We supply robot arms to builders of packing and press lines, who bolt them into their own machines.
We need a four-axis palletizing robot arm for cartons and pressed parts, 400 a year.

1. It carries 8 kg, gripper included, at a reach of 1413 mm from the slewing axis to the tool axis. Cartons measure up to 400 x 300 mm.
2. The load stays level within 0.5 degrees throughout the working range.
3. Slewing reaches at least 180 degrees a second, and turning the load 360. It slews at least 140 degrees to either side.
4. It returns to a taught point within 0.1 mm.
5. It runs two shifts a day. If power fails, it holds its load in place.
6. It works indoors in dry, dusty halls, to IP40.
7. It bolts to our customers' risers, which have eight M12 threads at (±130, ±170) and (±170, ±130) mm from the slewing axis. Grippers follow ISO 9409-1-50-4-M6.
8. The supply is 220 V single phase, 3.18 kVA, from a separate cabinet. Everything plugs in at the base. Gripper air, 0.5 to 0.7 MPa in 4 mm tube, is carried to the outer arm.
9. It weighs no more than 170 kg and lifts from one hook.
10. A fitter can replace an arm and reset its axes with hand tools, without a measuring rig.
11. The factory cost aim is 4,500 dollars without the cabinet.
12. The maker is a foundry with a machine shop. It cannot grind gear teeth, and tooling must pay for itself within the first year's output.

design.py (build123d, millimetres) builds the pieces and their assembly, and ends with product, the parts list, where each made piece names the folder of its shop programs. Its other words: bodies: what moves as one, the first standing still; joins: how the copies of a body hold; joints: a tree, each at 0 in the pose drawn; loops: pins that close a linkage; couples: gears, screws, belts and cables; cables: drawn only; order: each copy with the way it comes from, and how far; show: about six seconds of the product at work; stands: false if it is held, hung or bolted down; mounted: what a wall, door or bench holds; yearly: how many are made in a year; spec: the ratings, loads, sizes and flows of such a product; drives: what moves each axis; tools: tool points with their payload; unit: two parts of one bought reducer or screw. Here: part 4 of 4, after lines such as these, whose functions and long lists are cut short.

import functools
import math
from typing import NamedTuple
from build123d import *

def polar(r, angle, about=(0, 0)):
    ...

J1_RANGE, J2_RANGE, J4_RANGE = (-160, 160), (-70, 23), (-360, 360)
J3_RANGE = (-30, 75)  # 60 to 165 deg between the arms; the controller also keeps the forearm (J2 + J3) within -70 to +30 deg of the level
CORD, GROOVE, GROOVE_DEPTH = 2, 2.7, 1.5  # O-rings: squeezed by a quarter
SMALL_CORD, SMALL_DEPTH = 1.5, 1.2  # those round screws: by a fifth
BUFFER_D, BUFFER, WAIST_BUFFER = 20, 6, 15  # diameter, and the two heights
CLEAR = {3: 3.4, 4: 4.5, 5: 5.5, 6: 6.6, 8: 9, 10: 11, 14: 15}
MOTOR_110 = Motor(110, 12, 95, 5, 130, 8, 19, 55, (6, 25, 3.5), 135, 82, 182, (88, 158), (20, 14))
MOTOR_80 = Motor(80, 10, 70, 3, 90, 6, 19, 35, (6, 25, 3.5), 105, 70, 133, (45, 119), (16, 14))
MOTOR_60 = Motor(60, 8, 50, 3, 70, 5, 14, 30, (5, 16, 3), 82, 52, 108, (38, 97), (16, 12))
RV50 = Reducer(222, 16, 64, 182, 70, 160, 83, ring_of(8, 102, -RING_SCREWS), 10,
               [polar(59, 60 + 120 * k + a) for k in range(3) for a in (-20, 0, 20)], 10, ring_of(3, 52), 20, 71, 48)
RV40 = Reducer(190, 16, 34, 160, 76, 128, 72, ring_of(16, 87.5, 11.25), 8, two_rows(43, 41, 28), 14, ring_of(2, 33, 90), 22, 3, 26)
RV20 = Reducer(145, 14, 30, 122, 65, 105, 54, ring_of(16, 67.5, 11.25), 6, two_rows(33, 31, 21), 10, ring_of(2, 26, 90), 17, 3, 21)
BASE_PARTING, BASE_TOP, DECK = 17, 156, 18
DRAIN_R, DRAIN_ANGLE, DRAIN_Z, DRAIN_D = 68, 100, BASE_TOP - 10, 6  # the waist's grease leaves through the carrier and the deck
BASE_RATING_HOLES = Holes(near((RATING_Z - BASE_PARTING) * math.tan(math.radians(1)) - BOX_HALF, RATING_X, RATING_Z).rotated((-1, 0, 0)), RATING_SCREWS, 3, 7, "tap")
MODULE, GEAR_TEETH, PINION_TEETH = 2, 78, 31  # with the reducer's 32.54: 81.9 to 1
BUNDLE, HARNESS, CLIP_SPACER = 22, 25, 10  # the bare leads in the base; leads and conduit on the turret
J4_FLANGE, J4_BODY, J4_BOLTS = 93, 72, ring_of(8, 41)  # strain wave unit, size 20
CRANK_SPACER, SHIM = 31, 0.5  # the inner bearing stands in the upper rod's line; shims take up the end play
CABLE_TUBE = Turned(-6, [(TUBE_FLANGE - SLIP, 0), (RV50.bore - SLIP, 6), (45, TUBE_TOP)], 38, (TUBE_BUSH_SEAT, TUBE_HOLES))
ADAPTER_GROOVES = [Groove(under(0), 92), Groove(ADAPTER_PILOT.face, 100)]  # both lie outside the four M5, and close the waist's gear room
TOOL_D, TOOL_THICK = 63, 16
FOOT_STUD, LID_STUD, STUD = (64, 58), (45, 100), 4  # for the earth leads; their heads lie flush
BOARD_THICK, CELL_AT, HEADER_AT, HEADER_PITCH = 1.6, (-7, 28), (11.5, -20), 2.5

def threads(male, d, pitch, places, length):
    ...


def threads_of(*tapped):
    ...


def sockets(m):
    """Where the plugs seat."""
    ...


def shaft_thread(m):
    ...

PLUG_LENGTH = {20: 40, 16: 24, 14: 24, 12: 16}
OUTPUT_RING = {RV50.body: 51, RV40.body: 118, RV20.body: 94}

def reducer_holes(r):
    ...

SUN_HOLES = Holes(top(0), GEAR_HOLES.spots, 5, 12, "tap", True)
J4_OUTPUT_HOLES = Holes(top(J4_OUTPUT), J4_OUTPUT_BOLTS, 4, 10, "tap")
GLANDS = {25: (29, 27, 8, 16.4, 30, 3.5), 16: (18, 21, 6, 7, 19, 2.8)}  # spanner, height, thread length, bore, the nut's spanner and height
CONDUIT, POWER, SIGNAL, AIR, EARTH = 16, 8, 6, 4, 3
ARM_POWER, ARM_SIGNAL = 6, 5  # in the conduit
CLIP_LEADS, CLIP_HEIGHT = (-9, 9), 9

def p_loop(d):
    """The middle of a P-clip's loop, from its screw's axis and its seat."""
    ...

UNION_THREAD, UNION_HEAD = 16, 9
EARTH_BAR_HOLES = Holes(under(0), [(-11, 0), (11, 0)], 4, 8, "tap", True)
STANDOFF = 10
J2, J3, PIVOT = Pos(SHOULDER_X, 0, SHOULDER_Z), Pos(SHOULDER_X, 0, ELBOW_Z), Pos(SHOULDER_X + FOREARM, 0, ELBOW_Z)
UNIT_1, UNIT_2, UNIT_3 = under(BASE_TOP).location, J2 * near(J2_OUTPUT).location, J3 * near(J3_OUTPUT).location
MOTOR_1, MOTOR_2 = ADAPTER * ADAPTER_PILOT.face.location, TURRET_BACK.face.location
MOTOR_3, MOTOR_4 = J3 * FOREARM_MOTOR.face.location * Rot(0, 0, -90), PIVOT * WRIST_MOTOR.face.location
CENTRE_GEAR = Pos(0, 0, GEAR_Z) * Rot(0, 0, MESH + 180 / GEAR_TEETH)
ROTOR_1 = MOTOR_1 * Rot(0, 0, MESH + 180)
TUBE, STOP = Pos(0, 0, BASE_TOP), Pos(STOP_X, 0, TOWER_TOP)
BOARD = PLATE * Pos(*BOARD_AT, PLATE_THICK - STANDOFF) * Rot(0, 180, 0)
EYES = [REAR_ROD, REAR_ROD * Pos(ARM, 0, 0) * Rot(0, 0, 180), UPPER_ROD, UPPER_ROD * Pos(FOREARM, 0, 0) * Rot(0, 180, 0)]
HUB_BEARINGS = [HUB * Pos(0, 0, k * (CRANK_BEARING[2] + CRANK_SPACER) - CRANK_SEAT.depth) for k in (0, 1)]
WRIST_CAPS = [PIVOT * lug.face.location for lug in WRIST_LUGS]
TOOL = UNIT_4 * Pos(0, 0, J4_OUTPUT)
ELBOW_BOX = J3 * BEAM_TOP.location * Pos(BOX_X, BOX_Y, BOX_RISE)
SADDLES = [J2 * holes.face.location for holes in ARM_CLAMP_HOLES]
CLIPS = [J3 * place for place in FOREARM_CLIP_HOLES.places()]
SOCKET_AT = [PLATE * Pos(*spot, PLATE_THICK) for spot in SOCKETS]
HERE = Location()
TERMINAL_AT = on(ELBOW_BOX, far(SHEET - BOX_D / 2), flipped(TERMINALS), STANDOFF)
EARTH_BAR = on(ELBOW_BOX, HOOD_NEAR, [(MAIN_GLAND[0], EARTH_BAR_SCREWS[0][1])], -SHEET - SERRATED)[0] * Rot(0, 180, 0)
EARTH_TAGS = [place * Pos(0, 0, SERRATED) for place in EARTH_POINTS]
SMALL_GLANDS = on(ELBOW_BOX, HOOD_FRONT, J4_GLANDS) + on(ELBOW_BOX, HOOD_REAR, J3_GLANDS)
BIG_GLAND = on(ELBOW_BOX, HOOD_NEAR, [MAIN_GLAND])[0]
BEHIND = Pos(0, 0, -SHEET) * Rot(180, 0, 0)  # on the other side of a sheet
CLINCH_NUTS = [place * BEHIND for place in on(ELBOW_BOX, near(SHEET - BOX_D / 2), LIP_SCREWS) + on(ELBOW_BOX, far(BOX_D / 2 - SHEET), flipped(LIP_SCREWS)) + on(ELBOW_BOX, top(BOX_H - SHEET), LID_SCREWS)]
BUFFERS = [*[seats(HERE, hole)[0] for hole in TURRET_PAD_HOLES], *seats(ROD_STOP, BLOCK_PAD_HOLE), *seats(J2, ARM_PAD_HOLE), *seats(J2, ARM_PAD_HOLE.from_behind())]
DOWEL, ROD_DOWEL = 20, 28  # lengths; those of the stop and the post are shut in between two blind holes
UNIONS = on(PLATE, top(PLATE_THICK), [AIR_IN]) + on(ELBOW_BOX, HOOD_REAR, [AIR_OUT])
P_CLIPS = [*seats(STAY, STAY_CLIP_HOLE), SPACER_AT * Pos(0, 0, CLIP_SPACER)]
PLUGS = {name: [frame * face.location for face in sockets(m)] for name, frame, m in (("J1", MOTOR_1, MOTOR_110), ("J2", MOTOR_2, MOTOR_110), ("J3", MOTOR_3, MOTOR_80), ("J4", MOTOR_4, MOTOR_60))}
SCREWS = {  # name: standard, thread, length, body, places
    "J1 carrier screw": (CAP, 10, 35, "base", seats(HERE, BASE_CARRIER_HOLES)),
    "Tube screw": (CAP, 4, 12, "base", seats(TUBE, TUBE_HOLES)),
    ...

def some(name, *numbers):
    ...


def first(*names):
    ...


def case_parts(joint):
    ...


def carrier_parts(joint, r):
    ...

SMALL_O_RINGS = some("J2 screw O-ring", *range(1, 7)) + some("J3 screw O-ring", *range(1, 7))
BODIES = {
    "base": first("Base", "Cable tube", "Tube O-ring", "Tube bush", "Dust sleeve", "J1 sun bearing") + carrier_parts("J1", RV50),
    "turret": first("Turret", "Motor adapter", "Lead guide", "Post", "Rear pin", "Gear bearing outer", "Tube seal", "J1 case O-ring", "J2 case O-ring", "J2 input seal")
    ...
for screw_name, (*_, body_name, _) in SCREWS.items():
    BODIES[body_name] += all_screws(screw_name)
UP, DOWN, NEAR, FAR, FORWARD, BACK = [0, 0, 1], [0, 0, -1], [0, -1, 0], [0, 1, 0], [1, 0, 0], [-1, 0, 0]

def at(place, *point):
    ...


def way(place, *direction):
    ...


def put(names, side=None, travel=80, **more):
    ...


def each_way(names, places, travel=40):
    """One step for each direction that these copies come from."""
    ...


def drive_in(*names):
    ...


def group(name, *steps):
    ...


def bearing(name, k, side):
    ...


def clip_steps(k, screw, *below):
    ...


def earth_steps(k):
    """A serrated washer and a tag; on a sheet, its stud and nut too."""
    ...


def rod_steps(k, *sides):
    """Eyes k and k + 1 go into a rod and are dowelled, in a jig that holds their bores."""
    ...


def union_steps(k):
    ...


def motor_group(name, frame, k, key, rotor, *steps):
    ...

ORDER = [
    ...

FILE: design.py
    group("lower arm", put("Lower arm-1"), put(SMALL_O_RINGS, FAR, 10), *each_way(some("Buffer", 4, 5), BUFFERS[3:], 20)),
    put("@lower arm", NEAR, 60), put(some("Washer plate", 1, 2), NEAR, 50), *drive_in("J2 output screw"),
    put(some("Sealing ring 10", 1, 2), NEAR, 50), put(some("Grease plug", 1, 2), NEAR, 50),
    group("elbow reducer", put(case_parts("J3") + carrier_parts("J3", RV20)), put("J3 case O-ring-1", FAR, 50), put("J3 output O-ring-1", NEAR, 10)),
    motor_group("J3 drive", 80, 1, "Key 6-3", MOTOR_3, put("J3 input gear-1", NEAR, 50), put("Sealing ring 6-2", NEAR, 80), *drive_in("J3 gear screw")),
    group("forearm", put("Forearm-1"), put(some("Core plug", 1, 2, 3), FAR, 15), put("Grease nipple-3", BACK, 20), put("@elbow reducer", NEAR, 70), *drive_in("J3 case screw"),
          put("J3 input seal-1", FAR, 30), put("@J3 drive", FAR, 120), *drive_in("J3 motor screw"), put("Rod stop-1", NEAR, 20), *drive_in("Rod stop screw"), put("Buffer-3", UP, 20)),
    put("@forearm", FAR, 30), put("Stub axle-1", NEAR, 50), *drive_in("J3 output screw"),
    group("box foot", put("Box foot-1"), *each_way(some("Clinch nut", *range(1, 7)), CLINCH_NUTS, 10), put(some("Standoff", 5, 6, 7, 8), NEAR, 15), *earth_steps(3),
          put(some("Terminal block", 1, 2), FAR, 15), *drive_in("Terminal screw")),
    put("@box foot", way(ELBOW_BOX), 20), *drive_in("Foot screw"),
    group("hood", put("Box hood-1"), put("Conduit gland-1", NEAR, 20), put("Conduit gland nut-1", FAR, 15), *each_way(some("Lead gland", 1, 2, 3, 4), SMALL_GLANDS, 20),
          *each_way(some("Lead gland nut", 1, 2, 3, 4), [place * BEHIND for place in SMALL_GLANDS], 15), put(some("Earth washer", 5, 6), FAR, 15),
          put("Earth bar-1", FAR, 15), *drive_in("Earth bar screw"), *union_steps(2)),
    put("@hood", way(ELBOW_BOX), 100), *drive_in("Hood screw"),
    group("wrist reducer", put(first("Circular spline", "Flexspline", "J4 output bearing")), put("J4 case O-ring-1", UP, 20)),
    group("wrist", put("Wrist housing-1"), put("@wrist reducer", DOWN, 30), *drive_in("J4 case screw"), put("Zero block-1", DOWN, 40),
          *drive_in("Zero block screw"), put("Tool flange-1", DOWN, 20), *drive_in("Tool flange screw"), put("Zero ring-1", DOWN, 25), *drive_in("Zero ring screw")),
    put("@wrist", FORWARD), put("Wrist shaft-1", NEAR, 130), *each_way(some("Wrist spacer", 1, 2), WRIST_CAPS), bearing("Wrist bearing", 1, NEAR), bearing("Wrist bearing", 2, FAR),
    *each_way(some("Wrist washer", 1, 2), WRIST_CAPS), *drive_in("Wrist shaft screw"), *each_way(some("Wrist shim", 1, 2), WRIST_CAPS), *each_way(some("Wrist cap", 1, 2), WRIST_CAPS),
    *drive_in("Wrist cap screw"),
    group("upper rod", put("Upper rod-1"), *rod_steps(3, BACK, FORWARD),
          put("Front pin-1", NEAR, 40), put("Front pin-2", FAR, 40), *each_way(some("Pin washer", 3, 4), EYES[2:]), *drive_in("Front pin end screw", "Horn pin end screw"),
          *each_way(some("Eye cap", 3, 4), EYES[2:]), *drive_in("Upper cap screw")),
    put("@upper rod", NEAR, 30), *drive_in("Horn screw"),
    group("crank", put("Bell crank-1"), bearing("Crank bearing", 1, NEAR), put("Crank spacer-1", NEAR), bearing("Crank bearing", 2, NEAR), put("Rear pin-2", NEAR, 60), *drive_in("Crank rear screw")),
    put("@crank", NEAR), put("Stub washer-1", NEAR, 20), *drive_in("Stub end screw"), put("Crank shim-1", NEAR, 20), put("Crank cap-1", NEAR, 20), *drive_in("Crank cap screw", "Crank front screw"),
    put("Post-1", NEAR, 30), *drive_in("Post screw"), put("Rear pin-1", NEAR, 60), *drive_in("Post pin screw"),
    group("rear rod", put("Rear rod-1"), *rod_steps(1, DOWN, UP)),
    put("@rear rod", FAR, 40), put(some("Pin washer", 1, 2), FAR, 20), *drive_in("Post pin end screw", "Rear pin end screw"), put(some("Eye cap", 1, 2), FAR, 20), *drive_in("Rear cap screw"),
    motor_group("J1 drive", 110, 1, "Key 6-1", ROTOR_1, put("Pinion-1", DOWN, 50), *drive_in("Pinion screw")), put("@J1 drive", UP, 90), *drive_in("J1 motor screw"),
    motor_group("J4 drive", 60, 1, "Key 5-1", MOTOR_4, put("Wave generator-1", DOWN, 40), *drive_in("Wave generator screw")), put("@J4 drive", UP, 170), *drive_in("J4 motor screw"),
    put(some("Plug M20", 1, 2) + some("Plug M14", 1, 2) + ["Plug M16-2", "Plug M12-1"], BACK, 10), put(["Plug M16-1", "Plug M14-3"], DOWN, 15),
    put(some("Conduit saddle", 1, 2), NEAR, 20), *drive_in("Saddle screw"), put(some("Lead clip", 1, 2, 3, 4), way(ELBOW_BOX), 20), *drive_in("Clip screw"),
    group("connector plate", put("Connector plate-1"), put(some("Standoff", 1, 2, 3, 4), BACK, 15), put(first("Power socket", "Signal socket"), BACK, 30), *drive_in("Socket screw"),
          *union_steps(1), *earth_steps(1), *drive_in("Earth screw"), put("Battery board-1", FORWARD, 15), *drive_in("Board screw"),
          put("Harness bracket-1", FORWARD, 20), *drive_in("Bracket screw"), *clip_steps(1, "Base clip screw", "Base clip-1")),
    put("@connector plate", BACK, 110), *drive_in("Plate screw"), put("Rating plate-1", way(BASE_RATING_HOLES.face.location), 10), *drive_in("Rating screw"),
    group("lid", put("Box lid-1"), *each_way(some("Clinch nut", 7, 8), CLINCH_NUTS[6:], 10), *earth_steps(4)), put("@lid", FAR, 30), *drive_in("Lid screw"),
]

RED, BLACK, BLACKENED = "#e2171d paint", "#1d1d1f paint", "blackened steel"
ALUMINIUM, SHEET_STEEL = "aluminium 6061-T6", "steel DC01"
# The ductile iron is EN-GJS-500-7. The iron castings are stress relieved, and those of A356 aged to T6, before they are machined
MADE = {
    "Base": ("cast iron", BLACK), "Turret": ("cast iron", RED), "Lower arm": ("aluminium A356", RED), "Forearm": ("aluminium A356", RED), "Wrist housing": ("aluminium A356", RED),
    "Bell crank": ("ductile iron", BLACK), "Post": ("mild steel S235", BLACK), "Motor adapter": (ALUMINIUM, RED), "Cable tube": ("steel C45", BLACKENED),
    "Centre gear": ("case-hardening steel 16MnCr5", "ground steel"), "Pinion": ("case-hardening steel 16MnCr5", "ground steel"), "Waist stop": ("steel C45", BLACKENED),
    "Stub axle": ("alloy steel 42CrMo4", BLACKENED), "Rear pin": ("steel C45", BLACKENED), "Front pin": ("steel C45", BLACKENED), "Wrist shaft": ("steel C45", BLACKENED),
    "Rear rod": ("aluminium 6063-T6", BLACK), "Upper rod": ("aluminium 6063-T6", BLACK), "Rod eye": (ALUMINIUM, BLACK), "Rod stop": (ALUMINIUM, BLACK),
    "Eye cap": (ALUMINIUM, BLACK), "Crank cap": (ALUMINIUM, BLACK), "Wrist cap": (ALUMINIUM, BLACK), "Zero ring": (ALUMINIUM, BLACK), "Zero block": (ALUMINIUM, BLACK),
    "Tool flange": ("steel C45", "nickel-plated steel"), "Washer plate": ("steel C45", BLACKENED), "Connector plate": ("mild steel S235", BLACK), "Bottom cover": (SHEET_STEEL, BLACK),
    "Lead guide": ("mild steel S235", BLACK), "Box foot": (SHEET_STEEL, "zinc steel"), "Box hood": (SHEET_STEEL, BLACK), "Box lid": (SHEET_STEEL, BLACK),
    "Rating plate": ("aluminium 5052-H32", RED), "Battery board": ("FR4", "green"),
    "Harness bracket": ("mild steel S235", "zinc steel"), "Crank spacer": ("steel C45", BLACKENED), "Wrist spacer": ("steel C45", BLACKENED),
}


def bought(name, grams, material="steel", finish="ground steel", threads=None):
    return {"bought": name, "grams": grams, "material": material, "finish": finish} | ({"threads": threads} if threads else {})


def motor_pieces(m, rating, *grams):
    name = f"AC servo motor {m.frame} frame, {rating}, with shaft seal, 24 V spring brake and 17 bit absolute encoder"
    plugs = [t for face, d in zip(sockets(m), m.plugs) for t in threads(True, d, 1, [face.offset(8).location], 8)]
    parts = {"housing": ("aluminium", BLACK, plugs), "stator": ("steel", "copper"), "rotor": ("steel", "ground steel", threads_of(shaft_thread(m))),
             "brake": ("steel", "zinc steel"), "encoder": ("pc", "green plastic"), "bearing": ("bearing steel",)}
    return {f"Motor {m.frame} {part}": bought(name, mass, *rest) for (part, rest), mass in zip(parts.items(), grams)}


def reducer_pieces(joint, r, name, *grams):
    parts = {"reducer case": ("steel", "bright steel"), "reducer carrier": ("steel", "ground steel", threads_of(*reducer_holes(r))), "reducer seal": ("rubber NBR", "black rubber"),
             "main bearing": ("bearing steel",), "cycloid disc": ("bearing steel",), "crankshaft": ("steel",)}
    return {f"{joint} {part}": bought(name, mass, *rest) for (part, rest), mass in zip(parts.items(), grams)}


def male(d, pitch, length):
    return threads(True, d, pitch, [HERE], length)


def female(d, pitch, length):
    return threads(False, d, pitch, [Pos(0, 0, length)], length)


J1_RATIO, J2_RATIO, J3_RATIO, J4_RATIO = 32.54, 81, 121, 80  # with 3000 rpm at J1 and J2 and 5500 at J3 and J4 these give the rated speeds
J1_REDUCER = "hollow cycloidal reducer, size 50C, 32.54 to 1, 490 N m"
J2_REDUCER = "cycloidal reducer, size 40E, 81 to 1, 412 N m"
J3_REDUCER = "cycloidal reducer, size 20E, 121 to 1, 167 N m"
J4_REDUCER = "strain wave reducer unit, size 20, 80 to 1, 34 N m"
RUBBER, BRASS = ("rubber NBR", "black rubber"), ("brass", "nickel-plated")
BOUGHT = {
    **motor_pieces(MOTOR_110, "1.8 kW, 6 N m, 3000 rpm, 220 V 6 A", 2200, 2400, 1250, 1100, 30, 70),
    **motor_pieces(MOTOR_80, "750 W, 2.4 N m, 6000 rpm at most, 220 V 4.5 A", 980, 950, 600, 380, 20, 45),
    **motor_pieces(MOTOR_60, "200 W, 0.64 N m, 6000 rpm at most, 220 V 1.7 A", 450, 370, 260, 120, 12, 25),
    **reducer_pieces("J1", RV50, J1_REDUCER, 5600, 4600, 100, 310, 1600, 170),
    **reducer_pieces("J2", RV40, J2_REDUCER, 2700, 3100, 70, 250, 1300, 170),
    **reducer_pieces("J3", RV20, J3_REDUCER, 1400, 1550, 40, 180, 560, 115),
    "J1 sun gear": bought(J1_REDUCER, 620, threads=threads_of(SUN_HOLES)), "J1 sun bearing": bought(J1_REDUCER, 60, "bearing steel"),
    "J2 input gear": bought(J2_REDUCER, 450), "J3 input gear": bought(J3_REDUCER, 200),
    "Circular spline": bought(J4_REDUCER, 520, finish="bright steel"), "Flexspline": bought(J4_REDUCER, 280, finish="bright steel", threads=threads_of(J4_OUTPUT_HOLES)),
    "J4 output bearing": bought(J4_REDUCER, 60, "bearing steel"), "Wave generator": bought(J4_REDUCER, 120),
    **{f"Gear bearing {side}": bought("thin section bearing 60 x 78 x 10, radial, C3, 11.4 kN", grams, "bearing steel") for side, grams in (("inner", 43), ("outer", 60))},
    # the pivots' bearings are the 2RS kind, sealed and greased for life
    **{f"{name} bearing {side}": {"bought": f"BEARING {size}"} for name, size in (("Rod", 6002), ("Wrist", 6003), ("Crank", 6005)) for side in ("inner", "outer")},
    "Tube seal": bought("rotary shaft seal 45 x 62 x 8, type A, nbr", 22, *RUBBER), "J2 input seal": bought("rotary shaft seal 35 x 52 x 7, type A, nbr", 16, *RUBBER),
    "J3 input seal": bought("rotary shaft seal 30 x 47 x 7, type A, fkm", 14, "rubber FKM", "black rubber"),  # fluoro rubber for the elbow motor's speed
    **{f"{joint} case O-ring": {"bought": f"ORING {body - 2 * GROOVE_DEPTH:g}x{CORD}"} for joint, body in (("J1", RV50.body), ("J2", RV40.body), ("J3", RV20.body), ("J4", J4_BODY))},
    **{f"{name} O-ring": {"bought": f"ORING {OUTPUT_RING[r.body]}x{CORD}"} for name, r in (("Tube", RV50), ("J2 output", RV40), ("J3 output", RV20))},
    **{f"{name} O-ring": {"bought": f"ORING {groove.bore}x{CORD}"} for name, groove in zip(("Adapter", "J1 motor"), ADAPTER_GROOVES)},
    **{f"{joint} screw O-ring": {"bought": f"ORING {CLEAR[r.screw]}x{SMALL_CORD}"} for joint, r in (("J2", RV40), ("J3", RV20))},
    **{f"Sealing ring {d}": bought(f"flat sealing ring DIN 7603 {d} x {d + 4} x 1, copper, for M{d}", grams, "copper", "copper") for d, grams in ((6, 0.4), (10, 0.6))},
    "Key 6": bought("parallel key DIN6885 A 6 x 6 x 25, steel C45", 7, "steel C45", "bright steel"), "Key 5": bought("parallel key DIN6885 A 5 x 5 x 16, steel C45", 3, "steel C45", "bright steel"),
    "Pin washer": bought("large washer ISO7093 M6, 18 x 1.6", 3, finish="zinc steel"), "Stub washer": bought("large washer ISO7093 M10, 30 x 2.5", 12, finish="zinc steel"),
    **{name: bought(f"polyurethane buffer {BUFFER_D} x {height} with M6 stud", grams, "rubber", "black rubber", male(6, 1, 8))  # cast polyurethane on a steel stud
       for name, height, grams in (("Buffer", BUFFER, 6), ("Waist buffer", WAIST_BUFFER, 10))},
    **{f"{name} dowel": bought(f"hardened dowel pin {d} m6 x {DOWEL}, steel, ISO 8734", grams, "hardened steel, 60 HRC") for name, d, grams in (("Post", 6, 4.4), ("Stop", 10, 12.3))},
    "Rod dowel": {"bought": f"ISO2338 6x{ROD_DOWEL}", "finish": BLACKENED}, "Drain O-ring": {"bought": f"ORING {DRAIN_D}x{SMALL_CORD}"},
    **{f"{name} shim": bought(f"shim ring {size} x {SHIM}, steel, DIN 988", grams, finish="steel") for name, size, grams in (("Wrist", "25 x 35", 1.9), ("Crank", "37 x 47", 2.6))},  # chosen from 0.1 to 0.5
    "Wrist washer": bought("large washer ISO7094 M6, 22 x 2", 5.4, finish="zinc steel"),
    "Grease plug": bought("screw plug DIN908 M10x1, steel, hexagon socket 5", 7, finish="zinc steel", threads=male(10, 1, 8)),
    "Grease nipple": bought("straight cone-head grease nipple, M6 x 1, 7 across flats", 3, finish="zinc steel", threads=male(6, 1, 5.5)),
    "Core plug": bought("core plug DIN443 32", 9, finish=RED),
    "Conduit gland": bought("brass cable gland M25 x 1.5, cable 10 to 17 mm, IP68", 73, *BRASS, male(25, 1.5, 8)), "Conduit gland nut": bought("hex lock nut M25x1.5", 7, *BRASS, female(25, 1.5, 3.5)),
    "Lead gland": bought("brass cable gland M16 x 1.5, cable 5 to 9 mm, IP68", 26, *BRASS, male(16, 1.5, 6)), "Lead gland nut": bought("hex lock nut M16x1.5", 2, *BRASS, female(16, 1.5, 2.8)),
    "Conduit saddle": bought(f"two-hole conduit saddle {CONDUIT}", 12, finish=BLACKENED), "Lead clip": bought("twin cable clip 2 x 6, M4", 2, "pa6", "black plastic"),
    **{f"{name} clip": bought(f"P-clip DIN3016 {d} mm, band 12 wide, long legs, rubber-lined steel, M5", d / 2, finish="black rubber") for name, d in (("Base", BUNDLE), ("Harness", HARNESS))},
    "Clip washer": {"bought": "ISO7089 M5", "finish": "zinc steel"}, "Short spacer": bought(f"aluminium round spacer M5 x {CLIP_SPACER}, plain, outside 10", 1.5, "aluminium", "aluminium"),
    "Tube bush": bought("flanged plain bush 35 x 39 x 26, flange 47, plastic", 10, "pa6", "dark grey plastic"), "Dust sleeve": bought("split brush ring 22 x 38 x 12, nylon bristles", 4, "pa6", "black plastic"),
    "Air union": bought("bulkhead push-in union M12 x 1, 4 mm tube, 10 bar", 18, *BRASS, male(12, 1, UNION_THREAD)), "Air union nut": bought("hex lock nut M12x1", 2, *BRASS, female(12, 1, 4)),
    "Power socket": bought("heavy-duty socket, size 10B, 18 poles and earth, 500 V 16 A", 170, "aluminium", "dark grey paint"),
    "Signal socket": bought("heavy-duty socket, size 10B, 42 poles and earth, 250 V 10 A", 170, "aluminium", "dark grey paint"),
    **{f"Plug M{d}": bought(f"keyed {kind} plug M{d}, 6 poles, {rating}", grams, "pa6", "black plastic", female(d, 1, 8))
       for d, kind, rating, grams in ((20, "motor", "250 V 20 A", 45), (16, "motor", "250 V 14 A", 19), (14, "encoder", "30 V 2 A", 16), (12, "encoder", "30 V 2 A", 9))},
    "Terminal block": bought("terminal block, 12 poles, 2.5 mm2, 450 V 24 A", 60, "pa6", "grey plastic"),
    "Earth bar": bought("earth terminal bar 36 x 8 x 8", 17, "brass", "brass", threads_of(EARTH_BAR_HOLES)),
    "Earth tag": bought("uninsulated ring cable lug, M4, 2.5 mm2", 1, "copper", "tin"), "Earth washer": bought("serrated lock washer DIN6798 A M4", 0.2, finish="zinc steel"),
    "Earth stud": {"bought": f"STUD M{STUD}x10"}, "Earth nut": {"bought": f"ISO4032 M{STUD}"}, "Clinch nut": {"bought": "CLINCH M4"}, "Standoff": {"bought": f"STANDOFF M3x{STANDOFF}"},
    **{name: {"bought": f"{standard} M{m}x{length}", "finish": "zinc steel"} for name, (standard, m, length, *_) in SCREWS.items()},
}


def headed(stations):
    """(body, point, heading) stations as vectors; one without a heading runs midway between the directions from the station before and to the one after."""
    points = [Vector(*station[1]) for station in stations]
    headings = [Vector(*s[2]) if len(s) > 2 else (points[k + 1] - points[k]).normalized() + (points[k] - points[k - 1]).normalized() for k, s in enumerate(stations)]
    return [(s[0], p, h.normalized()) for s, p, h in zip(stations, points, headings)]


def lead(d, *stations, finish="black rubber"):
    return {"d": d, "finish": finish, "through": [[body, [round(v, 2) for v in p], [round(v, 3) for v in h]] for body, p, h in headed(stations)]}


def abreast(stations, spot):
    """The way of one lead in a bundle that doesn't twist. spot: where it lies at the first station, which stands upright."""
    offset, before, beside = Vector(*spot), Vector(*stations[0][2]), []
    for body, point, heading in headed(stations):
        offset -= (before + heading) * (offset.dot(heading) / (1 + before.dot(heading)))
        before = heading
        beside.append((body, list(point + offset), list(heading)))
    return beside


def backward(stations):
    return [(body, point, [-v for v in heading]) for body, point, heading in stations[::-1]]


def through(body, place, *point, heading=(0, 0, 1)):
    return body, at(place, *point), way(place, *heading)


def bent(start, end):
    """Two stations, and the one between them where two arcs of equal legs meet."""
    (p, h), (q, g) = [(Vector(*s[1]), Vector(*s[2])) for s in (start, end)]
    along, turn = (q - p).dot(h + g), 2 - 2 * h.dot(g)
    leg = (q - p).length ** 2 / (along + math.sqrt(along ** 2 + max(turn, 0) * (q - p).length ** 2))
    return [start, (start[0], list((p + q + (h - g) * leg) / 2), list(q - p - (h + g) * leg)), end]


def into(body, plug, d):
    return through(body, plug, 0, 0, PLUG_LENGTH[d], heading=(0, 0, -1))


def from_socket(k, *pole):
    return through("base", SOCKET_AT[k], *pole, -14, heading=(0, 0, -1))

# Between its two clips the harness is 1.1 m of bare leads: it rises through the waist from a free coil on the base's floor, and twists by 145 deg a metre at most
TUBE_MOUTH, CLIP_Z = BASE_TOP + CABLE_TUBE.start, at(P_CLIPS[1])[2]
COIL = [("base", (0, 0, TUBE_MOUTH), DOWN), ("base", (12, -4, 96)), ("base", (46, 12, 58)), ("base", (28, 58, 34)), ("base", (-32, 56, 24)), ("base", (-80, -8, 22), NEAR),
        ("base", (0, -100, 22), FORWARD), ("base", (100, 0, 28), FAR), ("base", (0, 100, 48), BACK), ("base", (-78, 54, 62)),
        through("base", P_CLIPS[0], p_loop(BUNDLE)[0], 0, p_loop(BUNDLE)[1], heading=(0, -1, 0))]
CONDUIT_AT = (0, (CONDUIT - HARNESS) / 2)
LAY = {  # each lead's place in the bare bundle, and in the turret's clip
    "J1 power": (polar(7, 125), (-4.1, 7.4)), "J1 encoder": (polar(7.5, 185), (-9.3, 1.9)), "J2 power": (polar(7, 55), (4.1, 7.4)), "J2 encoder": (polar(7.5, -5), (9.3, 1.9)),
    "arm power": (polar(7.5, 245), (-2.7, -5.8)), "arm encoder": (polar(7.5, 305), (3.1, -6.1)), "air": ((0, 0), (0.4, -0.6)),
}


def up_the_waist(name, start):
    """From the connector plate through the base's clip, round the coil, up the tube and into the turret's clip."""
    low, high = LAY[name]
    coil = backward(abreast(COIL, low))
    return [*bent(start, coil[0]), *coil[1:], ("turret", (*high, CLIP_Z - 14), UP)]


def to_elbow_box(name, start):
    """Up the waist, and on through the conduit."""
    return up_the_waist(name, start) + abreast(IN_CONDUIT, Vector(LAY[name][1]) - Vector(CONDUIT_AT))[1:]


def then(stations, end):
    return stations[:-1] + bent(stations[-1], end)


def out_of_clip(name):
    return "turret", (*LAY[name][1], CLIP_Z + 6), UP


def from_tag(k):
    return through("base" if k < 2 else "forearm", EARTH_TAGS[k], 19.5, 0, 2.25, heading=(1, 0, 0))


def to_bar(x):
    return through("forearm", EARTH_BAR, x, 0, 8, heading=(0, 0, -1))


def pole(k, x, y, heading=1):
    return through("forearm", TERMINAL_AT[k], x, y, 20, heading=(0, 0, heading))


def out_of(gland):
    return [through("forearm", gland, 0, 0, z) for z in (-10, GLANDS[16][1])]


def to_elbow_motor(k):
    """From a terminal block and out of a rear gland of the elbow box."""
    inside, outside = out_of(SMALL_GLANDS[3 - k])
    return [*bent(pole(k, -9 - 24 * k, 5.5), inside), outside]


def along_forearm(k):
    """From a terminal block, out of a front gland of the elbow box, and through the clips."""
    inside, outside = out_of(SMALL_GLANDS[k])
    clips = [through("forearm", clip, 0, CLIP_LEADS[k], SIGNAL / 2 + 0.2, heading=(1, 0, 0)) for clip in CLIPS]
    over_the_block = [pole(0, 9, 5.5), *[("forearm", at(ELBOW_BOX, *point)) for point in ((24, 8, 54), (58, -18, 28))], inside]
    return [*(bent(pole(1, 27, 5.5), inside) if k else over_the_block), *bent(outside, clips[0]), *clips[1:]]


CONDUIT_HEAD = through("forearm", BIG_GLAND, 0, 0, -8, heading=(0, 0, -1))
ROUND_THE_HUB = [("turret", (-2, -32, 408)), ("turret", (12, -105, 445)), ("turret", (46, -180, 442)), ("lower arm", (116, -203, 464))]  # the slack for the shoulder's 70 deg lies behind the hub
IN_CONDUIT = [*[("turret", (*CONDUIT_AT, CLIP_Z + s), UP) for s in (-14, 6)], *ROUND_THE_HUB, *[through("lower arm", saddle, 0, 0, CONDUIT / 2 + 0.2, heading=(0, 1, 0)) for saddle in SADDLES],
              ("lower arm", (166, -196, 1020)), ("forearm", (188, -205, 1130)), ("forearm", (212, -160, 1210)), through("forearm", BIG_GLAND, 0, 0, GLANDS[25][1], heading=(0, 0, -1)), CONDUIT_HEAD]
EARTH_WIRE, AIR_TUBE = "#b5c21e plastic", "#2a6fd0 plastic"
# Supply: the cabinet, left out, takes 220 V single phase at 3.18 kVA through its breaker. Its stop circuit has two channels, and cuts the drives and the brake rail.
#   motor rails: four servo drives, 3 x 220 V, each with its overload trip; J1 and J2 6 A (18 A peak), J3 4.5 A (13.5 A), J4 1.7 A (5 A); by the power socket
#   brake rail: 24 V, 2 A, fused in the cabinet, one relay output for each brake and a common return; two cores in each motor's power lead
#   encoder rail: 5 V, 0.6 A from the drives, with each encoder's RS-485 pair; by the signal socket
#   backup rail: 3.6 V, 0.2 mA from the fused cell on the battery board; joins the encoder leads at the signal socket
#     The cell is changed yearly with the stop pressed: the motor rails are then dead, and the encoder rail keeps the turn counts.
#   All cores are fine-stranded for torsion, in thin-walled 600 V ETFE; the leads are screened.
#   J1, J2: a power lead (4 x 1 + 2 x 0.5 mm2, 8 across) and an encoder lead each, from the sockets up the cable tube to the motor's plugs
#   J3, J4: ten loose cores in a braided sleeve (7 x 0.75 mm2, 1.6 across, for six phases and earth; 3 x 0.25, 1.1 across, for two brakes and their return) and one
#     encoder lead (4 pairs of 0.14 mm2) run in the conduit to the terminal blocks in the elbow box, and a pair of leads each (power: 4 x 0.75 + 2 x 0.25) from there to the motor's plugs
#   earth: from the power socket to the tags on the connector plate and in the base, and in each power lead to its motor and to the bar in the elbow box;
#     the bar bonds the hood by two serrated washers, and the foot and the lid by a lead each
#   tool air: 0.5 to 0.7 MPa, in a 4 x 2.5 tube from the union on the connector plate to the one on the elbow box, where the gripper's hose plugs in
#   The conduit starts at the turret's clip. It is 12 inside, and the cores, the encoder lead and the air tube fill 43% of it. Its corrugated polyamide is drawn smooth
CABLES = [
    lead(POWER, *up_the_waist("J1 power", from_socket(0, -8, 20)), out_of_clip("J1 power"), ("turret", (-42, 16, 366)), ("turret", (-150, 12, 368)), ("turret", (-222, 52, 398)),
         into("turret", PLUGS["J1"][0], 20)),
    lead(SIGNAL, *up_the_waist("J1 encoder", from_socket(1, 8, 20)), out_of_clip("J1 encoder"), ("turret", (-40, 0, 374)), ("turret", (-128, 8, 410)), ("turret", (-203, 55, 462)),
         into("turret", PLUGS["J1"][1], 14)),
    lead(POWER, *up_the_waist("J2 power", from_socket(0, -8, 4)), out_of_clip("J2 power"), ("turret", (14, 40, 390)), ("turret", (20, 108, 416)), into("turret", PLUGS["J2"][0], 20)),
    lead(SIGNAL, *up_the_waist("J2 encoder", from_socket(1, 8, 4)), out_of_clip("J2 encoder"), ("turret", (4, 45, 410)), ("turret", (22, 168, 432)), into("turret", PLUGS["J2"][1], 14)),
    lead(CONDUIT, *IN_CONDUIT),
    lead(ARM_POWER, *then(to_elbow_box("arm power", from_socket(0, 8, -10)), pole(0, 27, -5.5, -1))),
    lead(ARM_SIGNAL, *then(to_elbow_box("arm encoder", from_socket(1, 8, -14)), pole(1, -15, -5.5, -1))),
    lead(SIGNAL, *to_elbow_motor(0), ("forearm", (84, 22, 1110)), ("forearm", (72, 75, 1010)), ("forearm", (118, 88, 918)), into("forearm", PLUGS["J3"][0], 16)),
    lead(SIGNAL, *to_elbow_motor(1), ("forearm", (96, 56, 1112)), ("forearm", (84, 130, 1015)), ("forearm", (122, 160, 925)), into("forearm", PLUGS["J3"][1], 14)),
    lead(SIGNAL, *along_forearm(0), ("forearm", (735, 88, 1064), FORWARD), into("wrist", PLUGS["J4"][0], 16)),  # both bow out to the far side, with slack for the wrist's swing
    lead(SIGNAL, *along_forearm(1), ("forearm", (724, 60, 1106), (1, 0, 0.4)), into("wrist", PLUGS["J4"][1], 12)),
    lead(4, through("base", BOARD, *HEADER_AT, BOARD_THICK + 7), ("base", (-210, 16, 42)), through("base", SOCKET_AT[1], -8, -24, -14)),
    lead(EARTH, from_tag(0), ("base", (-232, -30, 32)), ("base", (-222, -6, 42)), through("base", SOCKET_AT[0], -8, -26, -14), finish=EARTH_WIRE),
    lead(EARTH, from_tag(1), ("base", (-196, -34, 32), FORWARD), ("base", (-110, -50, 46)), ("base", (-104, -14, 40)), through("base", SOCKET_AT[0], 0, -26, -14), finish=EARTH_WIRE),  # its bow lets the plate come out
    lead(EARTH, *bent(pole(0, -3, -5.5), to_bar(5.5)), finish=EARTH_WIRE),
    lead(EARTH, from_tag(2), through("forearm", ELBOW_BOX, 30, -12, 100, heading=(-1, 0, 0)), to_bar(-5.5), finish=EARTH_WIRE),
    lead(EARTH, from_tag(3), *[through("forearm", ELBOW_BOX, x, y, z, heading=h) for x, y, z, h in ((55, 10, 155, NEAR), (62, -16, 128, DOWN), (24, -4, 108, BACK))], to_bar(0), finish=EARTH_WIRE),
    lead(AIR, *to_elbow_box("air", through("base", UNIONS[0], 0, 0, -UNION_THREAD, heading=(0, 0, -1))), through("forearm", ELBOW_BOX, -30, 32, 70, heading=(0, 0, -1)),
         through("forearm", UNIONS[1], 0, 0, -UNION_THREAD), finish=AIR_TUBE),
]


def hinge(name, on, moves, place, axis, limits=None, **more):
    return {"name": name, "type": "hinge", "on": on, "moves": moves, "at": at(place), "axis": axis} | ({"range": list(limits)} if limits else {}) | more


product = {
    "name": "Four-axis palletizing robot arm",
    "yearly": 400,
    "pieces": {name: {"folder": name.lower().replace(" ", "_"), "material": material, "finish": finish} for name, (material, finish) in MADE.items()} | BOUGHT,
    "bodies": BODIES,
    "joins": [["Gear bearing inner-1", "Centre gear-1", "press"], ["Tube bush-1", "Cable tube-1", "press"], ["Dust sleeve-1", "Cable tube-1", "press"],
              ["Tube seal-1", "Turret-1", "press"], ["J2 input seal-1", "Turret-1", "press"], ["J3 input seal-1", "Forearm-1", "press"],
              *[[plug, "Forearm-1", "press"] for plug in some("Core plug", 1, 2, 3)], *[[f"Standoff-{k}", "Connector plate-1" if k < 5 else "Box foot-1", "press"] for k in range(1, 9)],
              *[[f"{name} dowel-{k}", casting, "press"] for name, casting in (("Stop", "Base-1"), ("Post", "Turret-1")) for k in (1, 2)],
              *[[f"Rod dowel-{k}", f"Rod eye-{(k + 1) // 2}", "press"] for k in range(1, 9)], ["Earth stud-1", "Box foot-1", "press"], ["Earth stud-2", "Box lid-1", "press"],
              *[[f"Clinch nut-{k}", "Box foot-1" if k < 7 else "Box lid-1", "press"] for k in range(1, 9)]],
    "joints": [
        hinge("J1", "base", "turret", TUBE, UP, J1_RANGE),
        hinge("J2", "turret", "lower arm", UNIT_2, NEAR, J2_RANGE),
        hinge("J3", "lower arm", "forearm", UNIT_3, NEAR, J3_RANGE, after={"J2": -45}),
        hinge("wrist pivot", "forearm", "wrist", PIVOT, NEAR),
        hinge("J4", "wrist", "flange", TOOL, UP, J4_RANGE),
        hinge("crank pivot", "lower arm", "crank", HUB_BEARINGS[1], NEAR),
        hinge("rear rod pivot", "turret", "rear rod", EYES[0], NEAR),
        hinge("upper rod pivot", "crank", "upper rod", EYES[2], NEAR),
        hinge("centre gear", "turret", "centre gear", CENTRE_GEAR, UP),
        hinge("J1 rotor", "turret", "J1 rotor", MOTOR_1, UP),
        hinge("J2 rotor", "turret", "J2 rotor", MOTOR_2, NEAR),
        hinge("J3 rotor", "forearm", "J3 rotor", MOTOR_3, NEAR),
        hinge("J4 rotor", "wrist", "J4 rotor", MOTOR_4, UP),
    ],
    "loops": [{"between": ["rear rod", "crank"], "at": at(EYES[1]), "axis": NEAR}, {"between": ["upper rod", "wrist"], "at": at(EYES[3]), "axis": NEAR}],
    "couples": [
        {"follows": "centre gear", "drive": "J1", "ratio": -J1_RATIO, "between": ["J1 sun gear-1", "J1 crankshaft-1"], "unit": True},
        {"follows": "J1 rotor", "drive": "centre gear", "ratio": -GEAR_TEETH / PINION_TEETH, "between": ["Pinion-1", "Centre gear-1"]},
        {"follows": "J2 rotor", "drive": "J2", "ratio": J2_RATIO, "between": ["J2 input gear-1", "J2 crankshaft-1"], "unit": True},
        {"follows": "J3 rotor", "drive": "J3", "ratio": -J3_RATIO, "between": ["J3 input gear-1", "J3 crankshaft-1"], "unit": True},
        {"follows": "J4 rotor", "drive": "J4", "ratio": -J4_RATIO, "between": ["Wave generator-1", "Flexspline-1"], "unit": True},
    ],
    "drives": [  # motor torque x ratio x 0.8 to 0.85 (J4: 0.7), or the reducer's own limit where that is lower
        {"joint": "J1", "by": ["Motor 110 stator-1", "Motor 110 rotor-1"], "rated": 390, "peak": 1170, "speed": 219.8, "brake": True},
        {"joint": "J2", "by": ["Motor 110 stator-2", "Motor 110 rotor-2"], "rated": 410, "peak": 1030, "speed": 222.2, "brake": True},
        {"joint": "J3", "by": ["Motor 80 stator-1", "Motor 80 rotor-1"], "rated": 167, "peak": 412, "speed": 272.7, "brake": True},
        {"joint": "J4", "by": ["Motor 60 stator-1", "Motor 60 rotor-1"], "rated": 34, "peak": 74, "speed": 412.5, "brake": True},
    ],
    "tools": [{"on": "Tool flange-1", "at": at(TOOL, 0, 0, TOOL_THICK), "payload_kg": 8}],
    "cables": CABLES,
    "order": ORDER,
    "show": [
        {"move": {"J1": -60, "J2": -20, "J3": 5}, "seconds": 1},
        {"move": {"J2": -50, "J3": 5}, "seconds": 0.9},
        {"move": {"J2": 5, "J3": 5}, "seconds": 0.9},
        {"move": {"J1": 105, "J4": 180}, "seconds": 1.3},
        {"move": {"J2": -60, "J3": 55, "J4": 90}, "seconds": 1},
        {"move": {"J1": 0, "J2": 0, "J3": 0, "J4": 0}, "seconds": 1.2},
    ],
    "stands": False,  # bolted down by eight M12, inside the cell's fence
    "mounted": ["Base-1"],
    "spec": {"grams": 150000, "volts": 220, "watts": 3180, "ip": 40, "mates": [["Tool flange-1", "PCD 50"]]},
}
